**Three-axis manual micromanipulator for microscopes**

**Who needs it**
- University cell laboratories, where many students share each microscope. They hold and inject cells with glass pipettes.
- Hands shake, and controls get forced. Touching a fine control must not shake the tip.

**What it must do**
- Coarse setting: 15 mm on each of three square axes.
- Fine movement: 10 mm on each axis, at up to 0.5 mm/s, with moves readable to 1 micron.
- Stay where it is left, hands off.
- Carry 30 g at the holder. Each axis moves 1 N in all at the tool, payload included.
- Set the pipette anywhere from level to 35° down.

**What it fits**
- The 6 mm bar of common microscope adaptors, fixed by an M3 screw in its end.
- Standard 4 mm holder rods, and glass of 1 to 1.5 mm.

**Limits**
- Fine controls usable up to 0.6 m from the microscope.
- On the microscope: 250 g at most, within 75 x 65 x 115 mm at mid travel, without the pipette holder, its joint and any link to the controls.
- On the bench: 120 x 120 x 125 mm at most, without any link to the microscope, and it stays put when worked with one hand.
- Whole instrument: 1.25 kg at most.
- No electric supply.

**Hard use**
- 20 N of finger force at the rim of any movement control, against its end stop, does no harm.
- A stray 5 N knock at the holder's nose, with the pipette 35° down, does no lasting damage.
- Used at room temperature, stored at up to 45 °C. Salt solution drips on it.
- A university workshop can replace worn parts with small hand tools.

**Business**
- 200 a year.
- A premium hand instrument: smoothness comes before cost, but it must stay well below powered ones.
- We are a small instrument maker with lathes, mills, sheet-metal work and an assembly bench. Suppliers do castings, mouldings, grinding, springs, rubber, plating and anodising.

The designer's answer:

**What the brief comes down to**

The tip must follow a hand 0.6 m away to a micron, with no supply. The loads are 1 N at the tool, a 5 N knock, and 20 N at a control's rim. On a 55 mm drum that is 0.55 N m, and on a 13 mm knob 0.13 N m.

**Getting a micron across 0.6 m**

1. *Oil, not wire.* A 0.5 mm steel wire 0.6 m long has a stiffness of about 65 N/mm. A half-turn bend at a friction of 0.1 takes 27% of a 5 N pull, or 1.35 N. That is about 20 microns lost at a reversal. Oil in a hose has no such friction, so each axis gets a master cell, a 1 m nylon hose and an equal slave cell.

2. *Rolling diaphragms, not sliding seals.* A sliding seal sticks before it moves. A top-hat diaphragm in a 10 mm bore, on an 8 mm piston, rolls instead. Its effective diameter is 9 mm and its area 64 mm². The lines are rated for 4 bar, at which it pushes with 25.4 N. Work takes up to 10.0 N, and a 5 N knock makes that 15.0, or 2.4 bar; lines for 1.5 bar would bear only 9.5 N.

3. *A spring brings the slave back.* It gives 0.30 N/mm, so 3.6 N at the least and 6.6 N at full stroke. At 0.5 mm/s, oil of 7 mPa s loses 0.09 bar in a metre of 1 mm bore. That costs 0.6 N, so the slave keeps up.

4. *Room for warm oil.* Each line holds about 1.6 cm³, which moves the tip about 20 microns a kelvin. The slave's outward stop therefore comes 0.6 mm after the master's, enough for 30 K.

**A drum that reads microns**

5. *Thread and scale.* An M6 x 0.25 spindle gives 10 mm in 40 turns. With 250 divisions, each is 1 micron and 0.65 mm wide at the drum's edge. The sleeve's ticks mark every second turn.

6. *No play.* The bronze nut is slit, and a screw springs its flap until both flanks bear with about 20 N. That is more than the oil's 10.0 N at work and 15.0 N in a knock, and it gives the drum its drag. A ball between spindle and piston keeps the turning off the rubber.

7. *Torque through a pin.* A 2 mm cross pin in the drum's hub carries 0.55 N m at 39 MPa of shear (122 N over 3.1 mm²). The centre knob holds the drum down and spins it quickly.

8. *Three faces of one case.* Three 55 mm drums in a row need 165 mm, and the brief allows 120. They go on the top, front and right faces of a 56 mm case. The 75 x 75 x 7 mm steel base weighs about 0.3 kg and keeps the unit low and still.

**Hanging three fine slides from a 6 mm bar**

9. *Ball slides, not dovetails.* A gib pressed with 10 N rubs on both flanks. At a friction of 0.1 it drags with 2 N, more than half of the 3.6 N spring, and it sticks. Each brass slave body carries a bought preloaded ball slide, 8 x 4.5 x 15 mm. The knock acts at most about 60 mm away: 0.3 N m, against 0.5 N m allowed.

10. *The piston is not a guide.* Piston and push rod run 0.3 mm clear of the body. A stainless bracket joins rod and table. Its rod seat is milled after bending, so the angle of the bend does not aim the rod.

11. *Brackets with ribs.* Ribs or a lip on the brackets square each slide to the last. The first arm is 6.5 x 10.7 mm, because the tool stands well in front and twists it.

12. *Z pushes up.* The hanging weight then helps the return spring. The price is that the top drum goes down as the tip goes up.

**Coarse knobs that fingers can reach**

13. *Pinions for Y and Z, a screw for X.* A screw puts its knob at the end of its travel. A Z screw's knob would stand about 8 mm from the Y knob's axis, and two 13 mm knobs need 13. Pinions of module 0.3 turn the drive round the corner, at 11.3 mm a turn. X has an M3 screw at 0.5 mm a turn, because the pipette approaches mainly along X.

14. *Aluminium dovetails with brass gibs.* At least 10.5 mm stays engaged at the ends of travel. A wave washer under each knob presses with 20 N and gives about 9 N mm of drag. Holding Z takes about 4 N mm (2.1 N at 1.8 mm).

**Holding the glass**

15. A V groove and strap hold the ball joint's 4 mm stem, and a flat stops it rolling. The ball swings 30° about a socket tilted 12°, so the pipette reaches 42° down. A bent leaf holds the rod, and an acrylic jaw the glass.

**Making 200 a year**

Tooling for castings or mouldings would not pay, so pieces come from bar and plate.

- *Turned:* sleeves, drums, knobs, spindles, barrels, pistons, push rods and thumbscrews. Scales, flutes and flats follow by milling.
- *Milled:* case plates, slides, brackets, slave bodies and racks. Pockets have corner radii for the cutter.
- *Laser-cut:* the tie plate and the carriage's end plate. The end brackets and rod clamp are also bent.
- *Materials:* 6061-T6 for coarse slides, the brackets between fine slides and the case, C360 brass for oil parts, phosphor bronze for the spindles' nuts, the lead nut and the racks, 303 stainless for spindles, 304 for end brackets and 420 for pinions.
- *Bought:* diaphragms, ball slides, ferrules, balls, drum pins, washers, hose, grommet, cable tie, feet, screws and syringes.

**Putting it together**

1. Build each master with its sleeve, and fit it to its case plate.
2. Build the slaves. Run each table to both ends to reach the rail's screws.
3. Lead the hoses through the rear grommet and into their unions. Fill under vacuum, then bleed with the closed ends up.
4. Close the case, then fit drums and centre knobs.
5. Build coarse Y, Z and X in turn, and hang the fine stack.
6. Lay the hoses in free loops and clamp them on the first arm, so that a tug stops there.
7. Clamp the head on its bar, then add ball joint and holder.

For service, three cone screws release each cylinder and its diaphragm. Two syringes, which are to come in the box with M2 tips that we turn, then refill the line through its bleed holes; they aren't in the model yet. Gib screws, the nut's flap and the knobs take up wear.

**Check against the brief**

The relief valves called for below hold up the release, and so do the trial of the syringes and the buyer's answers on drift and a turned head.

| Target | Verdict |
|---|---|
| Travel 15 and 10 mm | Met: 15 mm between stops, and 40 turns of 0.25 mm |
| 1 micron readable | Met on the scale; thread error and hose stretch to be tested |
| 0.5 mm/s | Met by calculation. The last 2 mm of Z under 1 N ask the most: 9.4 N and 0.6 N of oil loss make 10.0, or 1.6 bar of the lines' 4 |
| 30 g, 1 N in all | To be tested. Z at the top needs spring 6.6 + weight 1.2 + hoses 0.6 + load 1 = 9.4 N of the lines' 25.4 |
| Stays where left | Partly missed: the coarse slides hold by calculation, but the fine ones drift about 20 microns a kelvin. Oil always will, so the buyer must say whether that does in a room kept at an even temperature |
| Level to 35° down | Met, 42° |
| Bar, rod and glass | Met: 6 mm bore, bar tapped M3, V grooves for 4 mm rod and 1 to 1.5 mm glass |
| Fine controls at 0.6 m | Met with 1 m hoses, of which case and loops take under 0.25 m; the model draws about 0.4 m. Whether a hand on a drum shakes the tip is to be tested. The coarse knobs sit on the head, so touching them shakes the tip |
| Size on the microscope | Met, about 63 x 55 x 102 mm of 75 x 65 x 115, without the bar and the ball joint |
| Size on the bench | Met, 107 x 107 x 112 mm of 120 x 120 x 125 with drums out, without the hoses |
| Stays put on the bench | To be tested; a drum needs under 1 N at its rim |
| Mass | 185 g of 250 hanging and 1,035 g of 1,250 in all, as budgeted; the pieces as drawn come to about 1.1 kg, to be weighed |
| No supply | Met: hands alone drive it |
| 20 N at a stop | To be tested. The Y rack sees 72 N, about 310 MPa if one tooth takes it at its tip. Soft bronze yields below that, so hard-drawn must be specified. The stop screws have to be worked out, X's for about 220 N |
| 5 N knock | To be tested. The slides hold, and a downward knock at the top of Z, under full load and speed, can raise the oil to about 2.4 bar (10.0 + 5 = 15.0 N), under the lines' 4. Diaphragms, hoses and unions are rated for 4, so that a relief valve has room to open in between. The ball stud's 2.2 mm neck sees about 230 MPa (5 N at 48 mm), and annealed 303 yields near 240: it needs cold-drawn bar or more thickness |
| 45 °C storage | 25 K takes 0.5 of the 0.6 mm; to be tested |
| Salt drips | To be tested, once the return springs are stainless: they are bare spring steel |
| Workshop repair | Partly missed: small tools open it, but refilling as we fill needs a vacuum pump. The two syringes in the box are to replace it; how much air they leave has to be tested. The pressed-in spindle nuts and the bonded Y rack need fitted spares |
| Cost | Not costed; to be set against powered ones before release |

Weak spots I accept, but for the missing relief valve and, until the buyer answers, the drift and the turned head:
- A room that warms by 1 K moves the tip about 20 microns.
- The model has no relief valve, so a drum must not be forced against a blocked slide. Students will do it and can burst a line: the brief's forced controls are a need missed here. Each line needs a valve that opens above the knock's 2.4 bar and below the line's 4; where its oil goes has to be worked out, and its tightness tested, for a loss of 0.06 mm³ moves the tip a micron.
- The jaw gives an estimated 8 to 13 microns a newton.
- A sideways knock can turn the head on its bar: the thumbscrew holds about 0.14 N m (160 N at a friction of 0.15, on two sides at 3 mm), and with Z at its lowest 5 N at 96 mm asks 0.48. The setting is then lost. Unless the buyer can live with that, the clamp must be changed to hold 0.48.
- The drum cannot be set to zero, so moves are read as differences.
- The acrylic jaw must not be wiped with alcohol.

design.py (build123d, millimetres) builds the pieces and their assembly, and ends with product, the parts list, where each made piece names the folder of its shop programs. Its other words: bodies: what moves as one, the first standing still; joins: how the copies of a body hold; joints: a tree, each at 0 in the pose drawn; stops: copies that meet at the end of a range; couples: gears, screws, belts and cables; springs: their two ends; cables: drawn only; order: each copy with the way it comes from, and how far; show: about six seconds of the product at work; stands: false if it is held, hung or bolted down; mounted: what a wall, door or bench holds; bends: pressed aside as the other moves; carries: the load of its use; yearly: how many are made in a year; spec: the ratings, loads, sizes and flows of such a product; drives: what moves each axis; tools: tool points with their payload. Part 1 of 3:

FILE: design.py
"""Three-axis manual hydraulic micromanipulator: control unit, drive unit, ball joint and pipette holder."""

from collections import defaultdict
from dataclasses import dataclass
from math import acos, cos, degrees, pi, radians, sin, sqrt, tan

from build123d import *


PX, NX, PY, NY, PZ, NZ = (1, 0, 0), (-1, 0, 0), (0, 1, 0), (0, -1, 0), (0, 0, 1), (0, 0, -1)
SIDES = (-1, 1)
ON_FACE = (Align.CENTER, Align.CENTER, Align.MIN)
UNDER_FACE = (Align.CENTER, Align.CENTER, Align.MAX)

# ---------------------------------------------------------------- screws and holes
PITCH = {1.6: 0.35, 2: 0.4, 2.5: 0.45, 3: 0.5}  # ISO metric coarse
CLEARANCE = {1.6: 1.8, 2: 2.2, 2.5: 2.7, 3: 3.4}
PAN_HEAD = {1.6: (2.8, 0.8), 2: (3.5, 0.9)}  # JCIS 10-70 instrument screws: diameter, height
LOW_HEAD = {2: (3.5, 0.6)}  # JCIS 10-70 type 2
FLAT_HEAD = {1.6: 2.4, 2: 3.5}  # JCIS 10-70 countersunk heads
DRILL_POINT = 140
FINE_PITCH = 0.5
EDGE = 0.3  # broken edges and lead-ins
PRESS = 0.04  # on the diameter
PLAY = 0.03  # running fits
INSIDE_R = 1.6  # milled inside corners


@dataclass(frozen=True)
class Bore:
    """A hole that starts at a point and runs into the piece."""

    at: tuple
    into: tuple
    d: float
    depth: float
    pitch: float = 0  # tapped
    blind: bool = False  # ends in the drill's point
    floor: bool = False  # ends on a flat floor or step
    reamed: bool = False
    sink: float = 0  # diameter of a 90 degree countersink
    counterbore: tuple = (0, 0)  # diameter, depth
    lead: float = 0  # chamfer at the mouth
    point: float = DRILL_POINT

    @property
    def core(self):
        return round(self.d - self.pitch, 2)

    @property
    def drilled(self):
        """Depth of the drill's full diameter."""
        return self.depth + 1.6 * self.pitch * self.blind

    @property
    def cones(self):
        """Diameter and depth of each 90 degree cone."""
        mouth = (self.counterbore[0] or self.d) + 2 * self.lead
        return [cone for cone, has in (((self.sink, self.counterbore[1]), self.sink), ((round(mouth, 2), 0), self.lead)) if has]

    @property
    def seat(self):
        """Where a screw's head bears."""
        return Plane(Vector(self.at) + Vector(self.into) * self.counterbore[1], z_dir=-Vector(self.into)).location


def tapped(at, into, d, depth, pitch=None, **more):
    return Bore(at, into, d, depth, pitch or PITCH[d], **{"blind": True, **more})


def tapped_through(at, into, d, depth, pitch=None, **more):
    return Bore(at, into, d, depth, pitch or PITCH[d], **more)


def passage(at, into, screw, depth, sunk=False, **more):
    return Bore(at, into, CLEARANCE[screw], depth, sink=FLAT_HEAD[screw] if sunk else 0, **more)


def point_length(d, angle=DRILL_POINT):
    return d / 2 / tan(radians(angle / 2))


def drill(bores):
    for bore in bores:
        with Locations(Plane(bore.at, z_dir=bore.into)):
            Cylinder(bore.d / 2, bore.depth, align=ON_FACE, mode=Mode.SUBTRACT)
            if bore.counterbore[0]:
                Cylinder(bore.counterbore[0] / 2, bore.counterbore[1], align=ON_FACE, mode=Mode.SUBTRACT)
            for d, depth in bore.cones:
                with Locations((0, 0, depth)):
                    Cone(d / 2, 0, d / 2, align=ON_FACE, mode=Mode.SUBTRACT)
            if bore.blind:
                Cylinder(bore.core / 2, bore.drilled, align=ON_FACE, mode=Mode.SUBTRACT)
                with Locations((0, 0, bore.drilled)):
                    Cone(bore.core / 2, 0, point_length(bore.core, bore.point), align=ON_FACE, mode=Mode.SUBTRACT)


def block(x, y, z, mode=Mode.ADD):
    with Locations((sum(x) / 2, sum(y) / 2, sum(z) / 2)):
        Box(*(abs(b - a) for a, b in (x, y, z)), mode=mode)


def outline(plane, points):
    """A sketch through the corners (u, v); a third number rounds that corner."""
    with BuildSketch() as flat:
        Polygon(*[p[:2] for p in points], align=None)
        for u, v, radius in (p for p in points if len(p) == 3):
            fillet(flat.vertices().sort_by_distance((u, v, 0))[0], radius)
    return plane * flat.sketch


def prism(plane, points, length, mode=Mode.ADD):
    extrude(outline(plane, points), length, dir=plane.z_dir, mode=mode)


def turned(profile, mode=Mode.ADD):
    """A round body about z, from its (diameter, z) corners."""
    corners = [(0, profile[0][1]), *[(d / 2, z) for d, z in profile if d], (0, profile[-1][1])]
    revolve(outline(Plane.XZ, corners), Axis.Z, mode=mode)


def hexagon(z, across_flats):
    with BuildSketch(plane_z(z), mode=Mode.PRIVATE) as section:
        RegularPolygon(across_flats / 2, 6, major_radius=False)
    return section.sketch


def band(d, z0, z1, low=EDGE, high=EDGE):
    """Profile corners of one diameter, with a chamfer at each end that has one."""
    return [*([(d - 2 * low, z0), (d, z0 + low)] if low else [(d, z0)]), *([(d, z1 - high), (d - 2 * high, z1)] if high else [(d, z1)])]


@dataclass(frozen=True)
class Stud:
    """An outside thread along z from a shoulder to its tip, with a relief at the shoulder."""

    d: float
    pitch: float
    shoulder: float
    tip: float

    @property
    def relief(self):
        return max(2 * self.pitch, 1)

    @property
    def root(self):
        return round(self.d - 1.3 * self.pitch, 1)

    @property
    def start(self):
        return self.shoulder + (self.relief if self.tip > self.shoulder else -self.relief)

    @property
    def profile(self):
        lead = (self.d - self.root) / 2
        if self.tip > self.shoulder:
            return band(self.root, self.shoulder, self.start, 0, 0) + band(self.d, self.start, self.tip, 0, lead)
        return band(self.d, self.tip, self.start, lead, 0) + band(self.root, self.start, self.shoulder, 0, 0)


def polar(radius, angle):
    return radius * cos(radians(angle)), radius * sin(radians(angle))


@dataclass(frozen=True)
class Grip:
    """A band round z with straight, round-bottomed flutes."""

    d: float
    low: float
    high: float
    flutes: int
    flute_d: float = 1
    depth: float = 0.14

    @property
    def circle(self):
        """Radius of the flutes' axes."""
        return (self.d + self.flute_d) / 2 - self.depth

    def band(self, low=EDGE, high=EDGE):
        return band(self.d, self.low, self.high, low, high)


def fluted(grip):
    with Locations((0, 0, grip.low)), PolarLocations(grip.circle, grip.flutes):
        Cylinder(grip.flute_d / 2, grip.high - grip.low, align=ON_FACE, mode=Mode.SUBTRACT)


def plane_x(x):
    """Sketch coordinates are (y, z); it extrudes toward +x."""
    return Plane.YZ.offset(x)


def plane_y(y):
    """Sketch coordinates are (x, z); it extrudes toward -y."""
    return Plane.XZ.offset(-y)


def plane_z(z):
    return Plane.XY.offset(z)


# ---------------------------------------------------------------- hydraulic cell, the same at both ends of a hose
FINE_TRAVEL = 10
STROKE = FINE_TRAVEL / 2  # each way from the middle
OVERTRAVEL = 0.6  # a slave stops after its master, which leaves the oil room to warm by about 30 K
CELL_BORE, PISTON_D, PISTON_L = 10, 8, 7
CROWN = 1  # piston's crown above the diaphragm's seat at mid stroke
MEMBRANE, RIM_D, RIM_T, RIM_GAP, FOLD = 0.3, 11.5, 1, 0.8, 4.4  # rolling diaphragm, its rim squeezed by a fifth
ROLLING_L = 7.4  # smooth bore that the fold rolls in
CELL_SOCKET_D, SPIGOT_L = 11.6, 3.2
SOCKET_DEPTH = SPIGOT_L + RIM_GAP
GROOVE_D, GROOVE_Z = 10.4, (-2.3, -1.4)  # floor of the spigot's groove, whose flank toward the diaphragm slopes
CONE_SCREW, CONE_SCREW_L, CONE_TIP, CONE_OFFSET, CONE_SCREWS = 1.6, 2, 0.4, 0.1, 3  # ISO 4027
CONE_SCREW_Z = GROOVE_Z[1] - CONE_OFFSET
CONE_SCREW_R = GROOVE_D / 2 - CONE_OFFSET + CONE_TIP / 2 + CONE_SCREW_L  # of its socket end, with the cone on the groove's flank
CAP_D, CAP_L = 14, 5
CHAMBER_D, CHAMBER_L = 9.2, 3.6
CYLINDER_L = SPIGOT_L + CAP_L
PORT_Z, PORT_FLAT, DUCT_D, INLET_R = 2 - CYLINDER_L, 6.7, 1, 1.9
BLEED_BALL, BLEED_DEPTH = 1.5, 2.7
HOSE_D, OIL_D = 2, 0.6
END_PORT_R = 3
NIPPLE_THREAD, NIPPLE_AF, NIPPLE_HEX_L, NIPPLE_L = 2.5, 5, 1.5, 4.9
HOSE_BORE, HOSE_STOP_Z, SEAT_MOUTH_D = HOSE_D + 0.05, 1.6, 2.8  # the nipple's socket for the hose's end, and its cone
FERRULE_D, FERRULE_L, FERRULE_NOSE_D, FERRULE_ANGLE = 3.2, 2, 2.2, 60  # for tube of 2 mm
HOSE_NUT_AF, HOSE_NUT_L, HOSE_NUT_DEPTH = 5.5, 5.5, 4.1
BOND_GAP = 0.1

SPIGOT_D = CELL_SOCKET_D - PLAY
GROOVE_LIP = GROOVE_Z[1] + (SPIGOT_D - GROOVE_D) / 2
CYLINDER_PROFILE = (
    band(CAP_D, -CYLINDER_L, -SPIGOT_L, EDGE, 0.15)
    + band(SPIGOT_D, -SPIGOT_L, GROOVE_Z[0], 0, 0)
    + band(GROOVE_D, *GROOVE_Z, 0, 0)
    + band(SPIGOT_D, GROOVE_LIP, 0, 0, 0.1)
)
CHAMBER = Bore((0, 0, 0), NZ, CHAMBER_D, CHAMBER_L, blind=True)
BLEED_HOLE = tapped((-CAP_D / 2, 0, PORT_Z), PX, 2, BLEED_DEPTH)
BLEED_HOLES = [BLEED_HOLE, Bore(BLEED_HOLE.at, PX, DUCT_D, CAP_D / 2 + EDGE, blind=True)]
SIDE_PORT = tapped((PORT_FLAT, 0, PORT_Z), NX, NIPPLE_THREAD, 3.7)
END_PORT = tapped_through((END_PORT_R, 0, -CYLINDER_L), PZ, NIPPLE_THREAD, CYLINDER_L - CHAMBER_L)
CYLINDER_HOLES = [*BLEED_HOLES, SIDE_PORT, Bore(SIDE_PORT.at, NX, DUCT_D, PORT_FLAT - INLET_R + EDGE, blind=True)]
END_PORT_CYLINDER_HOLES = [*BLEED_HOLES, END_PORT]
BLEED_DUCT, INLET_DUCT = (Bore((x, 0, -CHAMBER_L), NZ, DUCT_D, -PORT_Z - CHAMBER_L + 0.2, blind=True) for x in (0, INLET_R))
BLEED_SEAT = CAP_D / 2 - BLEED_HOLE.drilled - point_length(BLEED_HOLE.core - DUCT_D)
BLEED_CENTRE = BLEED_SEAT + sqrt(BLEED_BALL**2 - DUCT_D**2) / 2


def make_cylinder():
    """Oil chamber. It is pushed straight onto the diaphragm's rim, with its port any way round, and cone screws draw it to its shoulder.

    Oil comes in from the hose port on +x; with the closed end up, air leaves by the floor's apex and the bleed valve on -x.
    """
    with BuildPart() as part:
        turned(CYLINDER_PROFILE)
        block((PORT_FLAT, CAP_D), (-CAP_D, CAP_D), (-CYLINDER_L, -SPIGOT_L), Mode.SUBTRACT)
        drill([CHAMBER, BLEED_DUCT, INLET_DUCT, *CYLINDER_HOLES])
    return part.part


def make_end_port_cylinder():
    """The same chamber for fine Y, whose hose leaves straight to the rear."""
    with BuildPart() as part:
        turned(CYLINDER_PROFILE)
        drill([CHAMBER, BLEED_DUCT, *END_PORT_CYLINDER_HOLES])
    return part.part


def cone_screw_holes(seat, outside):
    """Round a cylinder's socket, in a wall of that diameter; seat is the diaphragm's, with z toward the piston."""
    spokes = [seat * Rot(0, 0, 360 * k / CONE_SCREWS) * Pos(0, 0, CONE_SCREW_Z - RIM_GAP) for k in range(CONE_SCREWS)]
    mouths = [((spoke * Pos(outside / 2, 0, 0)).position, spoke.position) for spoke in spokes]
    return [tapped_through(tuple(mouth), tuple((middle - mouth).normalized()), CONE_SCREW, (outside - CELL_SOCKET_D) / 2 + EDGE) for mouth, middle in mouths]


NIPPLE_STUD = Stud(NIPPLE_THREAD, PITCH[NIPPLE_THREAD], 0, -3)
UNION_STUD = Stud(4, FINE_PITCH, NIPPLE_HEX_L, NIPPLE_L)
NIPPLE_DUCT = Bore((0, 0, NIPPLE_STUD.tip), PZ, DUCT_D, HOSE_STOP_Z - NIPPLE_STUD.tip)
HOSE_SOCKET = Bore((0, 0, NIPPLE_L), NZ, HOSE_BORE, NIPPLE_L - HOSE_STOP_Z, floor=True)
FERRULE_Z = NIPPLE_L - point_length(SEAT_MOUTH_D - FERRULE_NOSE_D, FERRULE_ANGLE)
HOSE_NUT_Z = FERRULE_Z + FERRULE_L - HOSE_NUT_DEPTH  # clear of the hexagon, so that the nut bears on the ferrule alone


def make_hose_nipple():
    """Body of a compression union: the hose slips into its socket unstretched, and keeps its full bore. Its stud is set in sealant."""
    with BuildPart() as part:
        extrude(hexagon(0, NIPPLE_AF), NIPPLE_HEX_L, dir=PZ)
        turned(NIPPLE_STUD.profile)
        turned(UNION_STUD.profile)
        drill([NIPPLE_DUCT, HOSE_SOCKET])
        turned([(0, NIPPLE_L - point_length(SEAT_MOUTH_D, FERRULE_ANGLE)), (SEAT_MOUTH_D, NIPPLE_L)], Mode.SUBTRACT)
    return part.part


def make_ferrule():
    """The nipple's cone closes its nose on the hose, which it seals and grips without turning it."""
    with BuildPart() as part:
        turned([(FERRULE_NOSE_D, 0), (FERRULE_D, point_length(FERRULE_D - FERRULE_NOSE_D, FERRULE_ANGLE)), (FERRULE_D, FERRULE_L)])
        Hole(HOSE_D / 2)
    return part.part


HOSE_NUT_THREAD = Bore((0, 0, 0), PZ, UNION_STUD.d, HOSE_NUT_DEPTH - 1.6 * UNION_STUD.pitch, UNION_STUD.pitch, floor=True)
HOSE_NUT_ROOM = Bore((0, 0, 0), PZ, HOSE_NUT_THREAD.core, HOSE_NUT_DEPTH, floor=True)
HOSE_NUT_MOUTH = Bore((0, 0, HOSE_NUT_L), NZ, HOSE_D + 0.2, HOSE_NUT_L - HOSE_NUT_DEPTH, lead=EDGE)


def make_hose_nut():
    """Union nut: its floor drives the ferrule into the cone, while a second spanner holds the nipple. It turns clear of the hose."""
    with BuildPart() as part:
        extrude(hexagon(0, HOSE_NUT_AF), HOSE_NUT_L, dir=PZ)
        drill([HOSE_NUT_THREAD, HOSE_NUT_ROOM, HOSE_NUT_MOUTH])
    return part.part


def make_diaphragm():
    """Top-hat rolling diaphragm at mid stroke. The rim's seat is z = 0, and the oil is below."""
    outer, inner = CELL_BORE / 2, PISTON_D / 2
    bend = (outer - inner) / 2
    with BuildPart() as part:
        with BuildSketch(Plane.XZ):
            with BuildLine():
                Polyline((inner, FOLD - bend), (inner, CROWN), (0, CROWN), (0, CROWN - MEMBRANE), (inner + MEMBRANE, CROWN - MEMBRANE), (inner + MEMBRANE, FOLD - bend))
                ThreePointArc((inner + MEMBRANE, FOLD - bend), (inner + bend, FOLD - MEMBRANE), (outer - MEMBRANE, FOLD - bend))
                Polyline((outer - MEMBRANE, FOLD - bend), (outer - MEMBRANE, -RIM_T), (RIM_D / 2, -RIM_T), (RIM_D / 2, 0), (outer, 0), (outer, FOLD - bend))
                ThreePointArc((outer, FOLD - bend), (inner + bend, FOLD), (inner, FOLD - bend))
            make_face()
        revolve(axis=Axis.Z)
    return part.part


# ---------------------------------------------------------------- control unit: base and case
FOOT_D, FOOT_H, FOOT_AT = 10, 4, 28
BASE_W, BASE_T = 75, 7
CASE_W, CASE_H, WALL = 56, 60, 4.5
HALF = CASE_W / 2
AXIS_H = 33.5  # of the two level drums, above the base
CASE_SCREW_AT, CASE_SCREW_IN, CORNER_SCREW_H = 12, 2.4, 15
BARREL_D, BARREL_HOLE = 16, 16.1
SLEEVE_SCREW_AT = 15
TOP_SCALE_ANGLE = -135  # the top sleeve is read from the front right corner
GROMMET_AT, GROMMET_HOLE, GROMMET_D, GROMMET_LIP, GROMMET_BORE = (8, -22.5), 8, 11, 1.5, 4.6

HOSE_TIE_BORE, HOSE_TIE_W, HOSE_TIE_T, HOSE_TIE_HEAD = 4.4, 2.5, 1, 4
HOSE_TIE_Z = -WALL - GROMMET_LIP - HOSE_TIE_W


def four_ways(x, y):
    """A point, and where three quarter turns take it."""
    return [(x, y), (-y, x), (-x, -y), (y, -x)]


BASE_HOLES = [passage((x, y, 0), PZ, 2.5, BASE_T, counterbore=(5, 3)) for x, y in four_ways(CASE_SCREW_AT, WALL / 2 - HALF)]


def make_base_plate():
    with BuildPart() as part:
        Box(BASE_W, BASE_W, BASE_T, align=ON_FACE)
        chamfer(part.edges().group_by(Axis.Z)[-1], EDGE)
        drill(BASE_HOLES)
    return part.part


def sleeve_screw_holes(angle):
    return [passage((*polar(side * SLEEVE_SCREW_AT, angle), -WALL), PZ, 3, WALL) for side in SIDES]


BARREL_PASSAGE = Bore((0, 0, 0), NZ, BARREL_HOLE, WALL, lead=EDGE)
TOP_SCREW_HOLES = [passage((x, y, 0), NZ, 2, WALL, sunk=True) for x, y in four_ways(-CASE_SCREW_AT, CASE_SCREW_IN - HALF)]
TOP_PLATE_HOLES = [*TOP_SCREW_HOLES, BARREL_PASSAGE, *sleeve_screw_holes(TOP_SCALE_ANGLE)]


def make_top_plate():
    with BuildPart() as part:
        Box(CASE_W, CASE_W, WALL, align=UNDER_FACE)
        drill(TOP_PLATE_HOLES)
    return part.part


# Each of the four walls laps over the edge of its left neighbour. Its outer face is z = 0, and y is up.
WALL_X, WALL_Y = (-HALF, HALF - WALL), (-AXIS_H, CASE_H - WALL - AXIS_H)
CORNER_SCREW_HOLE = passage((CASE_SCREW_IN - HALF, CORNER_SCREW_H - AXIS_H, 0), NZ, 2, WALL, sunk=True)
WALL_HOLES = [
    CORNER_SCREW_HOLE,
    tapped((WALL_X[1], CORNER_SCREW_H - AXIS_H, -CASE_SCREW_IN), NX, 2, 4.5),
    tapped((-CASE_SCREW_AT, WALL_Y[1], -CASE_SCREW_IN), NY, 2, 4.5),
    tapped((CASE_SCREW_AT, WALL_Y[0], -WALL / 2), PY, 2.5, 5),  # from the base
]
DRUM_PLATE_HOLES = [*WALL_HOLES, BARREL_PASSAGE, *sleeve_screw_holes(0)]
REAR_PLATE_HOLES = [*WALL_HOLES, Bore((*GROMMET_AT, 0), NZ, GROMMET_HOLE, WALL, lead=EDGE)]


def case_wall(holes):
    with BuildPart() as part:
        block(WALL_X, WALL_Y, (-WALL, 0))
        drill(holes)
    return part.part


def make_drum_plate():
    return case_wall(DRUM_PLATE_HOLES)


def make_side_plate():
    return case_wall(WALL_HOLES)


def make_rear_plate():
    return case_wall(REAR_PLATE_HOLES)


def make_grommet():
    with BuildPart() as part:
        turned(band(GROMMET_D, -WALL - GROMMET_LIP, -WALL, 0.7, 0) + band(GROMMET_HOLE, -WALL, 0, 0, 0) + band(GROMMET_D, 0, GROMMET_LIP, 0, 0.7))
        Hole(GROMMET_BORE / 2)
    return part.part


def make_hose_tie():
    """Drawn tight round the three hoses behind the grommet, it takes a pull off the nipples."""
    with BuildPart() as part:
        with BuildSketch():
            Circle(HOSE_TIE_BORE / 2 + HOSE_TIE_T)
            with Locations((0, -(HOSE_TIE_BORE + HOSE_TIE_HEAD) / 2)):
                Rectangle(HOSE_TIE_HEAD, HOSE_TIE_HEAD)
            Circle(HOSE_TIE_BORE / 2, mode=Mode.SUBTRACT)
        extrude(amount=HOSE_TIE_W)
    return part.part


# ---------------------------------------------------------------- control unit: one drum axis; z = 0 is the case's face
SPINDLE_D, SPINDLE_PITCH = 6, 0.25  # 250 microns a turn, 40 turns
DIVISIONS = 250
SLEEVE_D, SLEEVE_H = 49.5, 15
DRUM_EDGE, DRUM_RIM, DRUM_FACE = 9.7, 16.5, 22.5
DRUM_D, CONE_BIG_D, CONE_SMALL_D = 55, 54, 51.6
SKIRT_BORE, DRUM_WEB, HUB_D, HUB_END, PILOT_D, KNOB_THREAD = 50, 2, 10, 18, 4.5, 4
DRUM_PIN_D, DRUM_PIN_Z, PIN_SLOT_DEPTH = 2, HUB_END + 1.2, 2.3  # a cross pin in a slot of the hub carries the torque
DRUM_PIN_SWELL = 2.1  # DIN 1475: over the ridges of its grooved middle third
TICK_TOOL, TICK_DEPTH = 1, 0.06  # round-bottomed ticks
TICK_LENGTHS = [3.4, *[2] * 4, 2.7, *[2] * 4]  # of ten divisions: long at the tens, and half long at the fives
SCALE_STEP, SCALE_VEE, SCALE_DEPTHS = 0.5, 60, (0.08, 0.16)  # a tick at every second turn; short and long
KNOB_NECK_D, KNOB_NECK_L, KNOB_D, KNOB_L = 9, 4.5, 11.8, 9
BUSH_TOP, BUSH_L, BUSH_HEAD_D, BUSH_HEAD_T = HUB_END - STROKE, 7.5, 17, 4.6  # the drum's hub stops on it
FLAP_T, SLIT_W, SLIT_END, FLAP_SCREW_R = 2, 0.5, -5, 6.4  # the slit part of the bush
COLLAR_TOP, COLLAR_T = BUSH_TOP - BUSH_L - STROKE, 2  # the spindle's journal, which stops under the bush
NOSE_D, THRUST_BALL, PISTON_FLOOR, PISTON_GAP = 4, 3, 1, 1.5
MASTER_CROWN = COLLAR_TOP - COLLAR_T - PISTON_GAP - PISTON_L
MASTER_SEAT = MASTER_CROWN - CROWN
BARREL_END = MASTER_SEAT - SOCKET_DEPTH
BARREL_STUD = Stud(14, 1, 2, BUSH_TOP - BUSH_HEAD_T)
RECESS_D, RECESS_FLOOR = BUSH_HEAD_D + 0.5, BARREL_STUD.tip - EDGE

SLEEVE_PROFILE = band(SLEEVE_D, 0, SLEEVE_H)
SLEEVE_BORE = tapped_through((0, 0, 0), PZ, BARREL_STUD.d, RECESS_FLOOR, BARREL_STUD.pitch, counterbore=(BARREL_HOLE, BARREL_STUD.shoulder), lead=EDGE)
SLEEVE_RECESS = Bore((0, 0, SLEEVE_H), NZ, RECESS_D, SLEEVE_H - RECESS_FLOOR, floor=True, lead=EDGE)
SLEEVE_HOLES = [tapped((side * SLEEVE_SCREW_AT, 0, 0), PZ, 3, 6.5) for side in SIDES]
SCALE_TICKS = [(DRUM_EDGE - STROKE + k * SCALE_STEP, SCALE_DEPTHS[k % 2 == 0]) for k in range(round(FINE_TRAVEL / SCALE_STEP) + 1)]
INDEX_DEPTH = 0.2


def vee(u, v, angle, rise=1):
    """A V groove's section with its apex at (u, v), open toward +v."""
    half = rise * tan(radians(angle / 2))
    return [(u, v), (u + half, v + rise), (u - half, v + rise)]


def make_sleeve():
    """Carries the index line and the turns scale on +y."""
    top = SLEEVE_D / 2
    with BuildPart() as part:
        turned(SLEEVE_PROFILE)
        drill([SLEEVE_BORE, SLEEVE_RECESS, *SLEEVE_HOLES])
        prism(plane_z(0), vee(0, top - INDEX_DEPTH, SCALE_VEE, EDGE), SLEEVE_H, Mode.SUBTRACT)
        for z, depth in SCALE_TICKS:
            prism(plane_x(-HUB_D / 2), [(y, u) for u, y in vee(z, top - depth, SCALE_VEE, EDGE)], HUB_D, Mode.SUBTRACT)
    return part.part


BARREL_PROFILE = band(BARREL_D, BARREL_END, BARREL_STUD.shoulder) + BARREL_STUD.profile


def cell_socket(at, into):
    """For the cylinder's spigot; its floor is the seat of the diaphragm's rim."""
    return Bore(at, into, CELL_SOCKET_D, SOCKET_DEPTH, floor=True, lead=0.2)


BARREL_SOCKET = cell_socket((0, 0, BARREL_END), PZ)
BARREL_CONE_HOLES = cone_screw_holes(Pos(0, 0, MASTER_SEAT), BARREL_D)
BARREL_BORE = Bore((0, 0, BARREL_STUD.tip), NZ, CELL_BORE, BARREL_STUD.tip - BARREL_END, reamed=True, lead=EDGE)


def make_master_barrel():
    """One bore holds the bush, guides the spindle's journal and carries the diaphragm. It is thread-locked in its sleeve."""
    with BuildPart() as part:
        turned(BARREL_PROFILE)
        drill([BARREL_SOCKET, BARREL_BORE, *BARREL_CONE_HOLES])
    return part.part


BUSH_PROFILE = band(CELL_BORE + PRESS, BUSH_TOP - BUSH_L, BARREL_STUD.tip, EDGE, 0) + band(BUSH_HEAD_D, BARREL_STUD.tip, BUSH_TOP, 0.2, 0.2)
BUSH_THREAD = tapped_through((0, 0, BUSH_TOP), NZ, SPINDLE_D, BUSH_L, SPINDLE_PITCH, lead=0.2)
VENT_R = (SPINDLE_D + CELL_BORE) / 4  # vents in bush and journal air the room behind the diaphragm
SLIT_Z = (BUSH_TOP - FLAP_T - SLIT_W, BUSH_TOP - FLAP_T)
FLAP_SCREW_HOLE = passage((FLAP_SCREW_R, 0, BUSH_TOP), NZ, 1.6, FLAP_T, sunk=True)
BUSH_HOLES = [
    FLAP_SCREW_HOLE,
    tapped_through((FLAP_SCREW_R, 0, SLIT_Z[0]), NZ, 1.6, SLIT_Z[0] - BARREL_STUD.tip),
    Bore((0, VENT_R, BUSH_TOP), NZ, DUCT_D, BUSH_L),
]


def make_spindle_bush():
    """Slit nut, lapped to its spindle once it is pressed in.

    A screw springs the flap until both flanks bear with about 20 N: that takes up play and wear, and gives the drum 15 N mm of drag.
    """
    with BuildPart() as part:
        turned(BUSH_PROFILE)
        block((SLIT_END, BUSH_HEAD_D), (-BUSH_HEAD_D, BUSH_HEAD_D), SLIT_Z, Mode.SUBTRACT)
        drill([BUSH_THREAD, *BUSH_HOLES])
    return part.part


PISTON_BORE = Bore((0, 0, PISTON_L), NZ, NOSE_D, PISTON_L - PISTON_FLOOR - point_length(NOSE_D), blind=True, lead=EDGE)
THRUST_BALL_Z = MASTER_CROWN + PISTON_FLOOR + THRUST_BALL / 2 / sin(radians(DRILL_POINT / 2))
PISTON_PROFILE = band(PISTON_D, 0, PISTON_L, EDGE, 0.15)
SPINDLE_STUDS = [Stud(SPINDLE_D, SPINDLE_PITCH, COLLAR_TOP, HUB_END), Stud(KNOB_THREAD, FINE_PITCH, DRUM_FACE - EDGE, DRUM_FACE + 6.5)]
SPINDLE_PROFILE = (
    band(NOSE_D - 0.05, THRUST_BALL_Z + THRUST_BALL / 2, COLLAR_TOP - COLLAR_T, EDGE, 0)
    + band(CELL_BORE - PLAY, COLLAR_TOP - COLLAR_T, COLLAR_TOP, 0.15, EDGE)
    + SPINDLE_STUDS[0].profile
    + band(PILOT_D - PLAY, HUB_END, SPINDLE_STUDS[1].shoulder, 0, EDGE)
    + SPINDLE_STUDS[1].profile
)
SPINDLE_HOLES = [Bore((-PILOT_D / 2, 0, DRUM_PIN_Z), PX, DRUM_PIN_D, PILOT_D, reamed=True), Bore((0, VENT_R, COLLAR_TOP - COLLAR_T), PZ, DUCT_D, COLLAR_T)]


def make_spindle():
    with BuildPart() as part:
        turned(SPINDLE_PROFILE)
        drill(SPINDLE_HOLES)
    return part.part


def make_master_piston():
    """A cap that turns freely on the spindle's nose, so that the rubber is not twisted."""
    with BuildPart() as part:
        turned(PISTON_PROFILE)
        drill([PISTON_BORE])
    return part.part


DRUM_GRIP = Grip(DRUM_D, DRUM_RIM, DRUM_FACE, 200, 1.5, 0.12)  # fine flutes for a straight knurl, here and on the small knobs
DRUM_PROFILE = [(CONE_SMALL_D, DRUM_EDGE), (CONE_BIG_D, DRUM_RIM), *DRUM_GRIP.band(0.2, 0.6)]
DRUM_BORE = Bore((0, 0, HUB_END), PZ, PILOT_D, DRUM_FACE - HUB_END, reamed=True)
PIN_SLOT_W = DRUM_PIN_D + 0.05
CONE_SLOPE = (CONE_BIG_D - CONE_SMALL_D) / 2 / (DRUM_RIM - DRUM_EDGE)
TICK_R = CONE_SMALL_D / 2 + TICK_TOOL / 2 - TICK_DEPTH  # of a tick's axis, at the drum's edge


def make_drum():
    """Graduated drum with a fluted rim: one division is one micron."""
    with BuildPart() as part:
        turned(DRUM_PROFILE)
        turned(band(SKIRT_BORE, DRUM_EDGE, DRUM_FACE - DRUM_WEB, 0, 0), Mode.SUBTRACT)
        turned(band(HUB_D, HUB_END, DRUM_FACE - DRUM_WEB, 0, 0))
        drill([DRUM_BORE])
        block((-HUB_D, HUB_D), (-PIN_SLOT_W / 2, PIN_SLOT_W / 2), (HUB_END, HUB_END + PIN_SLOT_DEPTH), Mode.SUBTRACT)
        fluted(DRUM_GRIP)
        ticks = []
        for k in range(DIVISIONS):
            length = TICK_LENGTHS[k % len(TICK_LENGTHS)]
            start = Plane((TICK_R - CONE_SLOPE * EDGE, 0, DRUM_EDGE - EDGE), z_dir=(CONE_SLOPE, 0, 1))
            ticks.append(Solid.make_cylinder(TICK_TOOL / 2, length + EDGE, start).rotate(Axis.Z, 360 * k / DIVISIONS))
        add(ticks, mode=Mode.SUBTRACT)
    return part.part


CENTRE_KNOB_HEAD = Grip(KNOB_D, KNOB_NECK_L, KNOB_NECK_L + KNOB_L, 36, 2, 0.13)
CENTRE_KNOB_PROFILE = band(KNOB_NECK_D, 0, KNOB_NECK_L, 0.2, 0) + CENTRE_KNOB_HEAD.band(0.4, 0.6)
CENTRE_KNOB_THREAD = tapped((0, 0, 0), PZ, KNOB_THREAD, 8, FINE_PITCH, lead=EDGE)


def make_centre_knob():
    """Holds the drum on its shoulder, and spins it quickly. It is thread-locked on the spindle."""
    with BuildPart() as part:
        turned(CENTRE_KNOB_PROFILE)
        drill([CENTRE_KNOB_THREAD])
        fluted(CENTRE_KNOB_HEAD)
    return part.part


# ---------------------------------------------------------------- fine slide; it extends toward +x from the body's end, with its table on +z
BODY_L, BODY_W, BODY_BACK, BODY_FACE, BODY_BEVEL, RING_L = 18.2, 14.5, 6.2, 5.8, 3, 4.1
SLAVE_SEAT = SOCKET_DEPTH - BODY_L - RING_L
SLAVE_CROWN = SLAVE_SEAT + CROWN
PISTON_ROOM_D, SPRING_ROOM_D, END_WALL, ROD_D, ROD_HOLE = 8.6, 6.8, 1.5, 3.5, 4.1  # piston and rod run 0.3 clear
ROD_AF, ROD_FLAT_L = 3, 4
PISTON_STOP = SLAVE_CROWN + PISTON_L + STROKE + OVERTRAVEL
PISTON_CUP_D, PISTON_HEAD_T, ROD_THREAD = 6.6, 2.4, 2
SPRING_D, SPRING_WIRE, SPRING_COILS, SPRING_FREE = 6.3, 0.5, 10.5, 30.4  # 3.6 to 6.8 N
SPRING_FOOT = SLAVE_CROWN + PISTON_HEAD_T
SPRING_L = -END_WALL - SPRING_FOOT
END_SCREW_Y, END_SCREW_Z = 5.3, -4.1
SIDE_SCREWS_X = (-3.2, -9.2)
SLIDE_W, SLIDE_H, SLIDE_L, SLIDE_STROKE = 8, 4.5, 15, 11  # a bought miniature ball slide of the 8 mm size
RAIL_W, RAIL_H, RAIL_HOLE_PITCH, TABLE_HOLE_PITCH = 4.2, 2.4, 7, 5
TABLE_SKIRT, TABLE_GAP, TRACK_H, TRACK_DEPTH = 1.1, 0.2, 1.65, 0.3
TABLE_X = -5.5  # the table's middle at mid stroke
RAIL_X = TABLE_X + OVERTRAVEL / 2
TABLE_SCREWS_X = [TABLE_X - side * TABLE_HOLE_PITCH / 2 for side in SIDES]
LEDGE, RAIL_SEAT_L, RAIL_SEAT_W = 0.4, 14.5, 4.5  # the rail lies against one side of its seat, which sets it true to the bore
BRACKET_T, BRACKET_R, BRACKET_W, BRACKET_NOSE_R, BRACKET_TAIL = 1, 1, SLIDE_W, 2.4, -11
ROD_SEAT_DEPTH, ROD_SEAT_TOP = 0.2, 2.4  # the push rod's seat, milled into the leg after bending
ROD_SEAT_X = STROKE + ROD_SEAT_DEPTH
WINDOW_ROOM, WINDOW_R = 0.3, 0.6  # round the rail's end
TABLE_TOP = BODY_FACE + SLIDE_H + BRACKET_T  # where the next link lies, on the end bracket's foot
SHOULDER_W, SHOULDER_H = 1.5, BRACKET_T + 0.8  # a rib of that link lines up the sides of table and foot
BEVEL_HOLE_X, BEVEL_HOLE_D, BEVEL_HOLE_DEPTH = -16.4, 1.8, 0.9

BODY_END = (-BODY_L - RING_L, 0, 0)
BODY_STEPS = [(CELL_BORE, SLAVE_SEAT + ROLLING_L), (PISTON_ROOM_D, PISTON_STOP), (SPRING_ROOM_D, -END_WALL)]
BODY_SIDE_HOLES = [tapped_through((x, -BODY_W / 2, 0), PY, 2, BODY_W / 2 - SPRING_ROOM_D / 2 + EDGE) for x in SIDE_SCREWS_X]
BODY_CONE_HOLES = cone_screw_holes(Plane((SLAVE_SEAT, 0, 0), x_dir=PZ, z_dir=PX).location, CAP_D)
BEVEL_MIDDLE = (BEVEL_HOLE_X, (BODY_BEVEL - BODY_W) / 2, BODY_FACE - BODY_BEVEL / 2)
BODY_HOLES = [
    cell_socket(BODY_END, PX),
    *[Bore(BODY_END, PX, d, x - BODY_END[0], floor=True) for d, x in BODY_STEPS],
    Bore((0, 0, 0), NX, ROD_HOLE, END_WALL),
    *[tapped((0, side * END_SCREW_Y, END_SCREW_Z), NX, 2, 4.2) for side in SIDES],
    *BODY_SIDE_HOLES,
    *BODY_CONE_HOLES,
    *[tapped((RAIL_X + side * RAIL_HOLE_PITCH / 2, 0, BODY_FACE), NZ, 1.6, 2.1) for side in SIDES],
    Bore(BEVEL_MIDDLE, (0, *polar(1, -45)), BEVEL_HOLE_D, BEVEL_HOLE_DEPTH, blind=True, point=118),
]
RAIL_SEAT_Y = (-RAIL_W / 2, RAIL_SEAT_W - RAIL_W / 2)


def make_slave_body():
    half, top = BODY_W / 2, BODY_FACE + LEDGE
    side = [(half, -BODY_BACK), (half, BODY_FACE - BODY_BEVEL), (half - BODY_BEVEL - LEDGE, top)]
    section = side + [(-y, z) for y, z in reversed(side)]
    near, far = RAIL_SEAT_Y
    with BuildPart() as part:
        prism(plane_x(-BODY_L), section, BODY_L)
        with Locations(plane_x(BODY_END[0])):
            Cylinder(CAP_D / 2, RING_L, align=ON_FACE)
        prism(plane_z(BODY_FACE), [(0, near), (0, far), (-RAIL_SEAT_L, far, INSIDE_R), (-RAIL_SEAT_L, near, INSIDE_R)], LEDGE, Mode.SUBTRACT)
        drill(BODY_HOLES)
    return part.part


SLAVE_PISTON_THREAD = tapped_through((0, 0, PISTON_L), NZ, ROD_THREAD, PISTON_L, counterbore=(PISTON_CUP_D, PISTON_L - PISTON_HEAD_T))


def make_slave_piston():
    """Hollow for the return spring; its rim stops the outward stroke."""
    with BuildPart() as part:
        turned(PISTON_PROFILE)
        drill([SLAVE_PISTON_THREAD])
    return part.part


PUSH_ROD_L = ROD_SEAT_X - SPRING_FOOT
PUSH_ROD_STUD = Stud(ROD_THREAD, PITCH[ROD_THREAD], 0, -PISTON_HEAD_T)
PUSH_ROD_PROFILE = PUSH_ROD_STUD.profile + band(ROD_D, 0, PUSH_ROD_L, 0, 0.15)
PUSH_ROD_THREAD = tapped((0, 0, PUSH_ROD_L), NZ, 1.6, 4)


def make_push_rod():
    """Thread-locked in its piston. A spanner holds it by its flats while the end bracket is screwed on."""
    with BuildPart() as part:
        turned(PUSH_ROD_PROFILE)
        for side in SIDES:
            block((side * ROD_AF / 2, side * ROD_D), (-ROD_D, ROD_D), (PUSH_ROD_L - ROD_FLAT_L, PUSH_ROD_L), Mode.SUBTRACT)
        drill([PUSH_ROD_THREAD])
    return part.part


def coil(outer, wire, length):
    with BuildPart() as part:
        Cylinder(outer / 2, length, align=ON_FACE)
        Cylinder(outer / 2 - wire, length, align=ON_FACE, mode=Mode.SUBTRACT)
    return part.part


def make_return_spring():
    return coil(SPRING_D, SPRING_WIRE, SPRING_L)


def track(side, gap=0):
    """Section of the rail's track on one side."""
    apex, rise = RAIL_W / 2 - TRACK_DEPTH + gap, TRACK_DEPTH + TABLE_GAP - gap
    return [(side * y, z) for z, y in vee(TRACK_H, apex, 90, rise)]


RAIL_HOLES = [passage((side * RAIL_HOLE_PITCH / 2, 0, RAIL_H), NZ, 1.6, RAIL_H, counterbore=(3, 0.9)) for side in SIDES]
TABLE_HOLES = [tapped_through((side * TABLE_HOLE_PITCH / 2, 0, SLIDE_H), NZ, 2, SLIDE_H - RAIL_H - TABLE_GAP) for side in SIDES]


def make_rail():
    with BuildPart() as part:
        Box(SLIDE_L, RAIL_W, RAIL_H, align=ON_FACE)
        for side in SIDES:
            prism(plane_x(-SLIDE_L / 2), track(side), SLIDE_L, Mode.SUBTRACT)
        drill(RAIL_HOLES)
    return part.part


def make_table():
    ends, channel = (-SLIDE_L / 2, SLIDE_L / 2), RAIL_W / 2 + TABLE_GAP
    with BuildPart() as part:
        block(ends, (-SLIDE_W / 2, SLIDE_W / 2), (TABLE_SKIRT, SLIDE_H))
        block(ends, (-channel, channel), (0, RAIL_H + TABLE_GAP), Mode.SUBTRACT)
        for side in SIDES:
            prism(plane_x(ends[0]), track(side, 0.005), SLIDE_L)
        drill(TABLE_HOLES)
    return part.part


BRACKET_ROD_HOLE = Bore((STROKE + BRACKET_T, 0, 0), NX, 1.7, BRACKET_T)  # ISO 273 fine for M1.6, drilled after bending
BRACKET_FOOT_HOLES = [Bore((x, 0, TABLE_TOP), NZ, 2.4, BRACKET_T) for x in TABLE_SCREWS_X]  # wide, so that the rib places the foot
WINDOW_Y, WINDOW_Z = RAIL_W / 2 + WINDOW_ROOM, (BODY_FACE - WINDOW_ROOM, BODY_FACE + RAIL_H + WINDOW_ROOM)
BRACKET_WAIST = WINDOW_Z[0] - 1.2  # it tapers from here to its nose


def make_end_bracket():
    """A bent strip that joins push rod and table, and stops the return stroke on the body's end; the rail passes through its window.

    The rod's seat is milled square to the foot and to its edge on -y, so that the angle of the bend does not aim the piston.
    """
    half, out, under = BRACKET_W / 2, STROKE + BRACKET_T, TABLE_TOP - BRACKET_T
    section = [
        (BRACKET_TAIL, under), (STROKE, under, BRACKET_R), (STROKE, BRACKET_WAIST),
        (out, BRACKET_WAIST), (out, TABLE_TOP, BRACKET_R + BRACKET_T), (BRACKET_TAIL, TABLE_TOP),
    ]
    with BuildPart() as part:
        prism(plane_y(half), section, BRACKET_W)
        with BuildSketch(plane_x(STROKE)):
            Polygon((BRACKET_NOSE_R, 0), (half, BRACKET_WAIST), (-half, BRACKET_WAIST), (-BRACKET_NOSE_R, 0), align=None)
            Circle(BRACKET_NOSE_R)
        extrude(amount=BRACKET_T)
        with BuildSketch(plane_x(STROKE)), Locations((0, sum(WINDOW_Z) / 2)):
            RectangleRounded(2 * WINDOW_Y, WINDOW_Z[1] - WINDOW_Z[0], WINDOW_R)
        extrude(amount=BRACKET_T, mode=Mode.SUBTRACT)
        block((STROKE, ROD_SEAT_X), (-half, half), (-BRACKET_NOSE_R, ROD_SEAT_TOP), Mode.SUBTRACT)
        drill([BRACKET_ROD_HOLE, *BRACKET_FOOT_HOLES])
    return part.part


# ---------------------------------------------------------------- coarse stage: dovetails, gibs, pinions and knobs
COARSE_TRAVEL = 15
DOVETAIL_H, DOVETAIL_ANGLE, DOVETAIL_FLOOR, LIP_LAND = 2.4, 60, 0.15, 0.35
FLANK = tan(radians(90 - DOVETAIL_ANGLE))
GROOVE_H = DOVETAIL_H + DOVETAIL_FLOOR
WIDE, NARROW = 11, 8  # across the tops of the dovetails
GIB_T, GIB_ROOM, GIB_H, GIB_SCREW_H, GIB_TIP = 1.15, 1.2, (0.1, 2.4), 1.45, 1.8
DIMPLE_D, DIMPLE_POINT, SET_SCREW_TIP = 1.7, 118, 1.2
SHORT_GIB, SHORT_GIB_SCREWS = 16, (-6.3, -2.1, 2.1, 6.3)  # three screws of a gib, at least, are always over its dovetail
LONG_GIB, LONG_GIB_SCREWS = (-12.6, 10.4), (-11, -7.5, -4, -0.5, 4, 8.5)
STOP_SLOT_W = 1.8
MODULE, PINION_TEETH, PINION_SHIFT, PRESSURE_ANGLE, BACKLASH = 0.3, 12, 0.3, 20, 0.04  # straight teeth
TOOTH_PITCH = pi * MODULE
PINION_R = MODULE * PINION_TEETH / 2
PINION_D = 2 * (PINION_R + MODULE * (1 + PINION_SHIFT))
MESH = PINION_R + MODULE * PINION_SHIFT  # from a pinion's axis to its rack's pitch line
PINION_L, PINION_ROOM, SHAFT_D = 2.1, 0.2, 3
THRUST_WASHER_D, THRUST_WASHER_T = 4, 0.3  # bonded to a pinion, it keeps the teeth off the boss
BOSS_D, BOSS_L = 9.5, 2.2
BOSS_STUD = Stud(5, FINE_PITCH, 0, -2.6)
WASHER_D, WASHER_T = 9, 0.5  # the wave washer, whose drag holds the setting, and its working height
COARSE_NECK_D, COARSE_NECK_L, COARSE_KNOB_L = 11, 5.2, 15
COARSE_GRIP = Grip(13, COARSE_NECK_L, COARSE_KNOB_L, 20, 2, 0.35)
KNOB_START, KNOB_LOCK_L = BOSS_L + WASHER_T, 5
SHAFT_END = KNOB_START + COARSE_KNOB_L - KNOB_LOCK_L - 0.5


def neck(top):
    """Half the width of a dovetail at its root."""
    return top / 2 - DOVETAIL_H * FLANK


def dovetail(top):
    """Corners (across, up from the shoulders) of a dovetail."""
    return [(-neck(top), 0), (neck(top), 0), (top / 2, DOVETAIL_H), (-top / 2, DOVETAIL_H)]


def groove_flanks(top, gib_side):
    """Where the two flanks of the mating groove meet the plane of the shoulders."""
    return [side * (neck(top) + PLAY + GIB_ROOM * (side == gib_side)) for side in SIDES]


def groove(top, gib_side):
    left, right = groove_flanks(top, gib_side)
    land = LIP_LAND / FLANK
    lip = lambda foot, way: [(foot + way * LIP_LAND, 0), (foot + way * LIP_LAND, land), (foot + way * GROOVE_H * FLANK, GROOVE_H)]
    return lip(right, 1) + lip(left, -1)[::-1]


GIB_SECTION = [(GIB_H[0] * FLANK, GIB_H[0]), (GIB_H[0] * FLANK + GIB_T, GIB_H[0]), (GIB_H[1] * FLANK + GIB_T, GIB_H[1]), (GIB_H[1] * FLANK, GIB_H[1])]


def dimples(screws):
    """Seats for the tips of a gib's set screws."""
    back = GIB_SECTION[2][0]
    rim = GIB_TIP + point_length(DIMPLE_D - SET_SCREW_TIP, DIMPLE_POINT)
    return [Bore((x, back, GIB_SCREW_H), NY, DIMPLE_D, back - rim, blind=True, point=DIMPLE_POINT) for x in screws]


def gib(ends, screws):
    """A bevelled strip along x; its set screws come from +y."""
    with BuildPart() as part:
        prism(plane_x(ends[0]), GIB_SECTION, ends[1] - ends[0])
        drill(dimples(screws))
    return part.part


def make_short_gib():
    return gib((-SHORT_GIB / 2, SHORT_GIB / 2), SHORT_GIB_SCREWS)


def make_long_gib():
    return gib(LONG_GIB, LONG_GIB_SCREWS)


# The parts of a knob's shaft share one frame: z = 0 is the face that the boss is screwed into.
BOSS_PROFILE = BOSS_STUD.profile + band(BOSS_D, 0, BOSS_L, 0, 0.2)
BOSS_BORE = Bore((0, 0, BOSS_STUD.tip), PZ, SHAFT_D, BOSS_L - BOSS_STUD.tip, reamed=True, lead=0.1)
BOSS_PIN_HOLES = [Bore((side * 3.4, 0, BOSS_L), NZ, 1, 1.2, blind=True) for side in SIDES]  # for a pin spanner


def make_knob_boss():
    """The shaft's bearing, thread-locked in its slide."""
    with BuildPart() as part:
        turned(BOSS_PROFILE)
        drill([BOSS_BORE, *BOSS_PIN_HOLES])
    return part.part


COARSE_KNOB_PROFILE = band(COARSE_NECK_D, 0, COARSE_NECK_L, 0.2, 0) + COARSE_GRIP.band(0.6, 0.4)
COARSE_KNOB_THREAD = tapped_through((0, 0, COARSE_KNOB_L), NZ, SHAFT_D, COARSE_KNOB_L)


def make_coarse_knob():
    """Screwed down on its wave washer, and jammed there by a set screw against the shaft's end."""
    with BuildPart() as part:
        turned(COARSE_KNOB_PROFILE)
        fluted(COARSE_GRIP)
        drill([COARSE_KNOB_THREAD])
    return part.part


SHAFT_STUD = Stud(SHAFT_D, PITCH[3], KNOB_START - EDGE, SHAFT_END)  # the journal ends short of the knob, which can so follow wear
SHAFT_PROFILE = band(SHAFT_D - PLAY, BOSS_STUD.tip, SHAFT_STUD.shoulder, 0, 0) + SHAFT_STUD.profile
PINION_Z = (BOSS_STUD.tip - THRUST_WASHER_T - PINION_L, BOSS_STUD.tip - THRUST_WASHER_T)
PINION_PROFILE = band(PINION_D, *PINION_Z, 0.15, 0) + [(SHAFT_D - PLAY, PINION_Z[1]), *SHAFT_PROFILE[1:]]

def tooth_gap():
    """The gap between the tooth on +x and the next."""
    alpha = radians(PRESSURE_ANGLE)
    base, root, tip = PINION_R * cos(alpha), PINION_R - MODULE * (1.25 - PINION_SHIFT), PINION_D / 2 + 0.02
    thickness = TOOTH_PITCH / 2 + 2 * PINION_SHIFT * MODULE * tan(alpha) - BACKLASH
    involute = lambda angle: tan(angle) - angle
    half = lambda r: degrees(thickness / (2 * PINION_R) + involute(alpha) - involute(acos(min(base / r, 1))))
    radii, step = (base, (2 * base + tip) / 3, tip), 360 / PINION_TEETH
    with BuildSketch() as gap:
        with BuildLine():
            ThreePointArc(*[polar(r, half(r)) for r in radii])
            ThreePointArc(*[polar(r, step - half(r)) for r in radii])
            Polyline(polar(tip, half(tip)), polar(tip + MODULE, step / 2), polar(tip, step - half(tip)))
            Polyline(polar(base, half(base)), polar(root, half(base)), polar(root, step - half(base)), polar(base, step - half(base)))
        make_face()
    return gap.sketch


def make_pinion():
    """Hardened, with a ground journal."""
    with BuildPart() as part:
        turned(PINION_PROFILE)
        gap = plane_z(PINION_Z[0]) * tooth_gap()
        for k in range(PINION_TEETH):
            extrude(gap.rotate(Axis.Z, 360 * k / PINION_TEETH), PINION_L, dir=PZ, mode=Mode.SUBTRACT)
    return part.part


RACK_W, RACK_GAPS = 2, 19


def rack_teeth():
    """Cuts a rack that lies along x with its pitch line at z = 0 and a gap at x = 0."""
    slope = tan(radians(PRESSURE_ANGLE))
    half = lambda z: (TOOTH_PITCH / 2 + BACKLASH) / 2 + z * slope
    root = -1.25 * MODULE
    for k in range(RACK_GAPS):
        x = (k - RACK_GAPS // 2) * TOOTH_PITCH
        prism(plane_y(RACK_W), [(x - half(root), root), (x + half(root), root), (x + half(MODULE), MODULE), (x - half(MODULE), MODULE)], 2 * RACK_W, Mode.SUBTRACT)


# ---------------------------------------------------------------- coarse Y, in the drive unit's frame: x to the knobs, y along the bar
STAGE_Y = 8  # the middle plane of the coarse stage
BAR_D, BAR_AT, BAR_Y = 6, (-10, 1.8), (-11, 39)  # 6 mm bar of a microscope adaptor
CLAMP_X, CLAMP_Y, CLAMP_Z = -14.8, (4, 12.5), (-3, 6.6)
BAR_SCREW_ANGLE, BAR_SCREW_FACE = 40, 5.5
Y_SHOULDER, Y_CENTRE, Y_PLATE_T, Y_PLATE_Y, Y_PLATE_Z = -4.9, 2.2, 1.2, (0.5, 24), (-4.2, 7.4)
Y_RANGE = (-5, COARSE_TRAVEL - 5)
Y_PINION_X = 0.8
CARRIAGE_X, CARRIAGE_Y, CARRIAGE_Z, CARRIAGE_LIP_Z = (-1.4, 4), (1.5, 1.5 + SHORT_GIB), (-9, 7.8), -5
END_PLATE_T, END_SCREWS_Z = 1.5, (-5.9, -0.3, 5.3)
END_SCREW_X = 1.35
Y_RACK_L, Y_RACK_SUNK, Y_RACK_Z = 18.6, 1.2, 3.7
Y_RACK_Y = STAGE_Y + sum(Y_RANGE) / 2
Y_RACK_FOOT = Y_SHOULDER + DOVETAIL_H - Y_RACK_SUNK - (Y_PINION_X - MESH)
Y_STOP_Z, Y_STOP_DEPTH = 0.4, 1
Y_GIB_Y = sum(CARRIAGE_Y) / 2
Z_BASE_SCREWS = [(5.6, -3), (10.5, -6.6)]

BAR_PROFILE = band(BAR_D - PLAY, 0, BAR_Y[1] - BAR_Y[0])
BAR_THREAD = tapped((0, 0, 0), PZ, 3, 6, sink=4.4)


def make_mounting_bar():
    with BuildPart() as part:
        turned(BAR_PROFILE)
        drill([BAR_THREAD])
    return part.part


BAR_SCREW_WAY = (-sin(radians(BAR_SCREW_ANGLE)), 0, cos(radians(BAR_SCREW_ANGLE)))
BAR_CENTRE = Vector(BAR_AT[0], sum(CLAMP_Y) / 2, BAR_AT[1])
BAR_SCREW_HOLE = tapped_through(tuple(BAR_CENTRE + Vector(BAR_SCREW_WAY) * BAR_SCREW_FACE), tuple(-Vector(BAR_SCREW_WAY)), 3, BAR_SCREW_FACE - 2)
BAR_CLAMP_HOLES = [Bore((BAR_AT[0], CLAMP_Y[0], BAR_AT[1]), PY, BAR_D, CLAMP_Y[1] - CLAMP_Y[0], reamed=True), BAR_SCREW_HOLE]
Y_STOP_L = COARSE_TRAVEL + 1.6  # the stop screw's travel and its diameter


def make_bar_clamp():
    """Grips the bar, and is the fixed dovetail of the Y slide."""
    top = plane_x(Y_SHOULDER + DOVETAIL_H)
    with BuildPart() as part:
        block((CLAMP_X, Y_SHOULDER), CLAMP_Y, CLAMP_Z)
        with Locations(Plane(BAR_SCREW_HOLE.at, x_dir=PY, z_dir=BAR_SCREW_WAY)):
            Box(2 * BAR_D, 2 * BAR_D, BAR_D, align=ON_FACE, mode=Mode.SUBTRACT)
        block((Y_SHOULDER - Y_PLATE_T, Y_SHOULDER), Y_PLATE_Y, Y_PLATE_Z)
        prism(plane_y(Y_PLATE_Y[1]), [(Y_SHOULDER + w, Y_CENTRE + u) for u, w in dovetail(NARROW)], Y_PLATE_Y[1] - Y_PLATE_Y[0])
        with BuildSketch(top), Locations((Y_RACK_Y, Y_RACK_Z)):
            SlotOverall(Y_RACK_L, RACK_W)
        extrude(amount=-Y_RACK_SUNK, mode=Mode.SUBTRACT)
        with BuildSketch(top), Locations((Y_RACK_Y, Y_STOP_Z)):
            SlotOverall(Y_STOP_L, STOP_SLOT_W)
        extrude(amount=-Y_STOP_DEPTH, mode=Mode.SUBTRACT)
        drill(BAR_CLAMP_HOLES)
    return part.part


BAR_SCREW_STUD = Stud(3, PITCH[3], 0, -4.4)
BAR_SCREW_HEAD = Grip(9.6, 2, 6.3, 40)
BAR_SCREW_COLLAR_D, BAR_SCREW_WAIST_D, BAR_SCREW_WAIST_Z = 7, 5, (1, BAR_SCREW_HEAD.low)
BAR_SCREW_PROFILE = (
    BAR_SCREW_STUD.profile
    + band(BAR_SCREW_COLLAR_D, 0, BAR_SCREW_WAIST_Z[0], EDGE, 0)
    + band(BAR_SCREW_WAIST_D, *BAR_SCREW_WAIST_Z, 0, 0)
    + BAR_SCREW_HEAD.band()
)


def make_bar_screw():
    with BuildPart() as part:
        turned(BAR_SCREW_PROFILE)
        fluted(BAR_SCREW_HEAD)
    return part.part


def make_y_rack():
    """Lies in its pocket like a key, bonded with retaining compound."""
    with BuildPart() as part:
        with BuildSketch(plane_z(Y_RACK_FOOT)):
            SlotOverall(Y_RACK_L - BOND_GAP, RACK_W - BOND_GAP)
        extrude(amount=MODULE - Y_RACK_FOOT)
        rack_teeth()
    return part.part


def boss_socket(at, into):
    """The boss's thread, with room for a pinion under it."""
    return [
        Bore(at, into, BOSS_STUD.d, 0.8 - BOSS_STUD.tip, FINE_PITCH, floor=True),
        Bore(at, into, BOSS_STUD.d - FINE_PITCH, PINION_ROOM - PINION_Z[0], floor=True),
    ]


Y_BOSS_AT = (Y_PINION_X, STAGE_Y, CARRIAGE_Z[1])
Y_STOP_HOLE = tapped_through((CARRIAGE_X[1], STAGE_Y, Y_STOP_Z), NX, 1.6, CARRIAGE_X[1] - Y_SHOULDER - GROOVE_H, counterbore=(3, 1.3))
Y_GIB_TIP = Y_CENTRE - neck(NARROW) - GIB_TIP
Y_CARRIAGE_HOLES = [
    *boss_socket(Y_BOSS_AT, NZ),
    Y_STOP_HOLE,
    *[tapped((END_SCREW_X, CARRIAGE_Y[0], z), PY, 1.6, 3) for z in END_SCREWS_Z],
    *[tapped((CARRIAGE_X[1], y, z), NX, 2, 4.1) for y, z in Z_BASE_SCREWS],
    *[tapped_through((Y_SHOULDER + GIB_SCREW_H, Y_GIB_Y + y, CARRIAGE_LIP_Z), PZ, 1.6, Y_GIB_TIP - CARRIAGE_LIP_Z + 0.5) for y in SHORT_GIB_SCREWS],
]
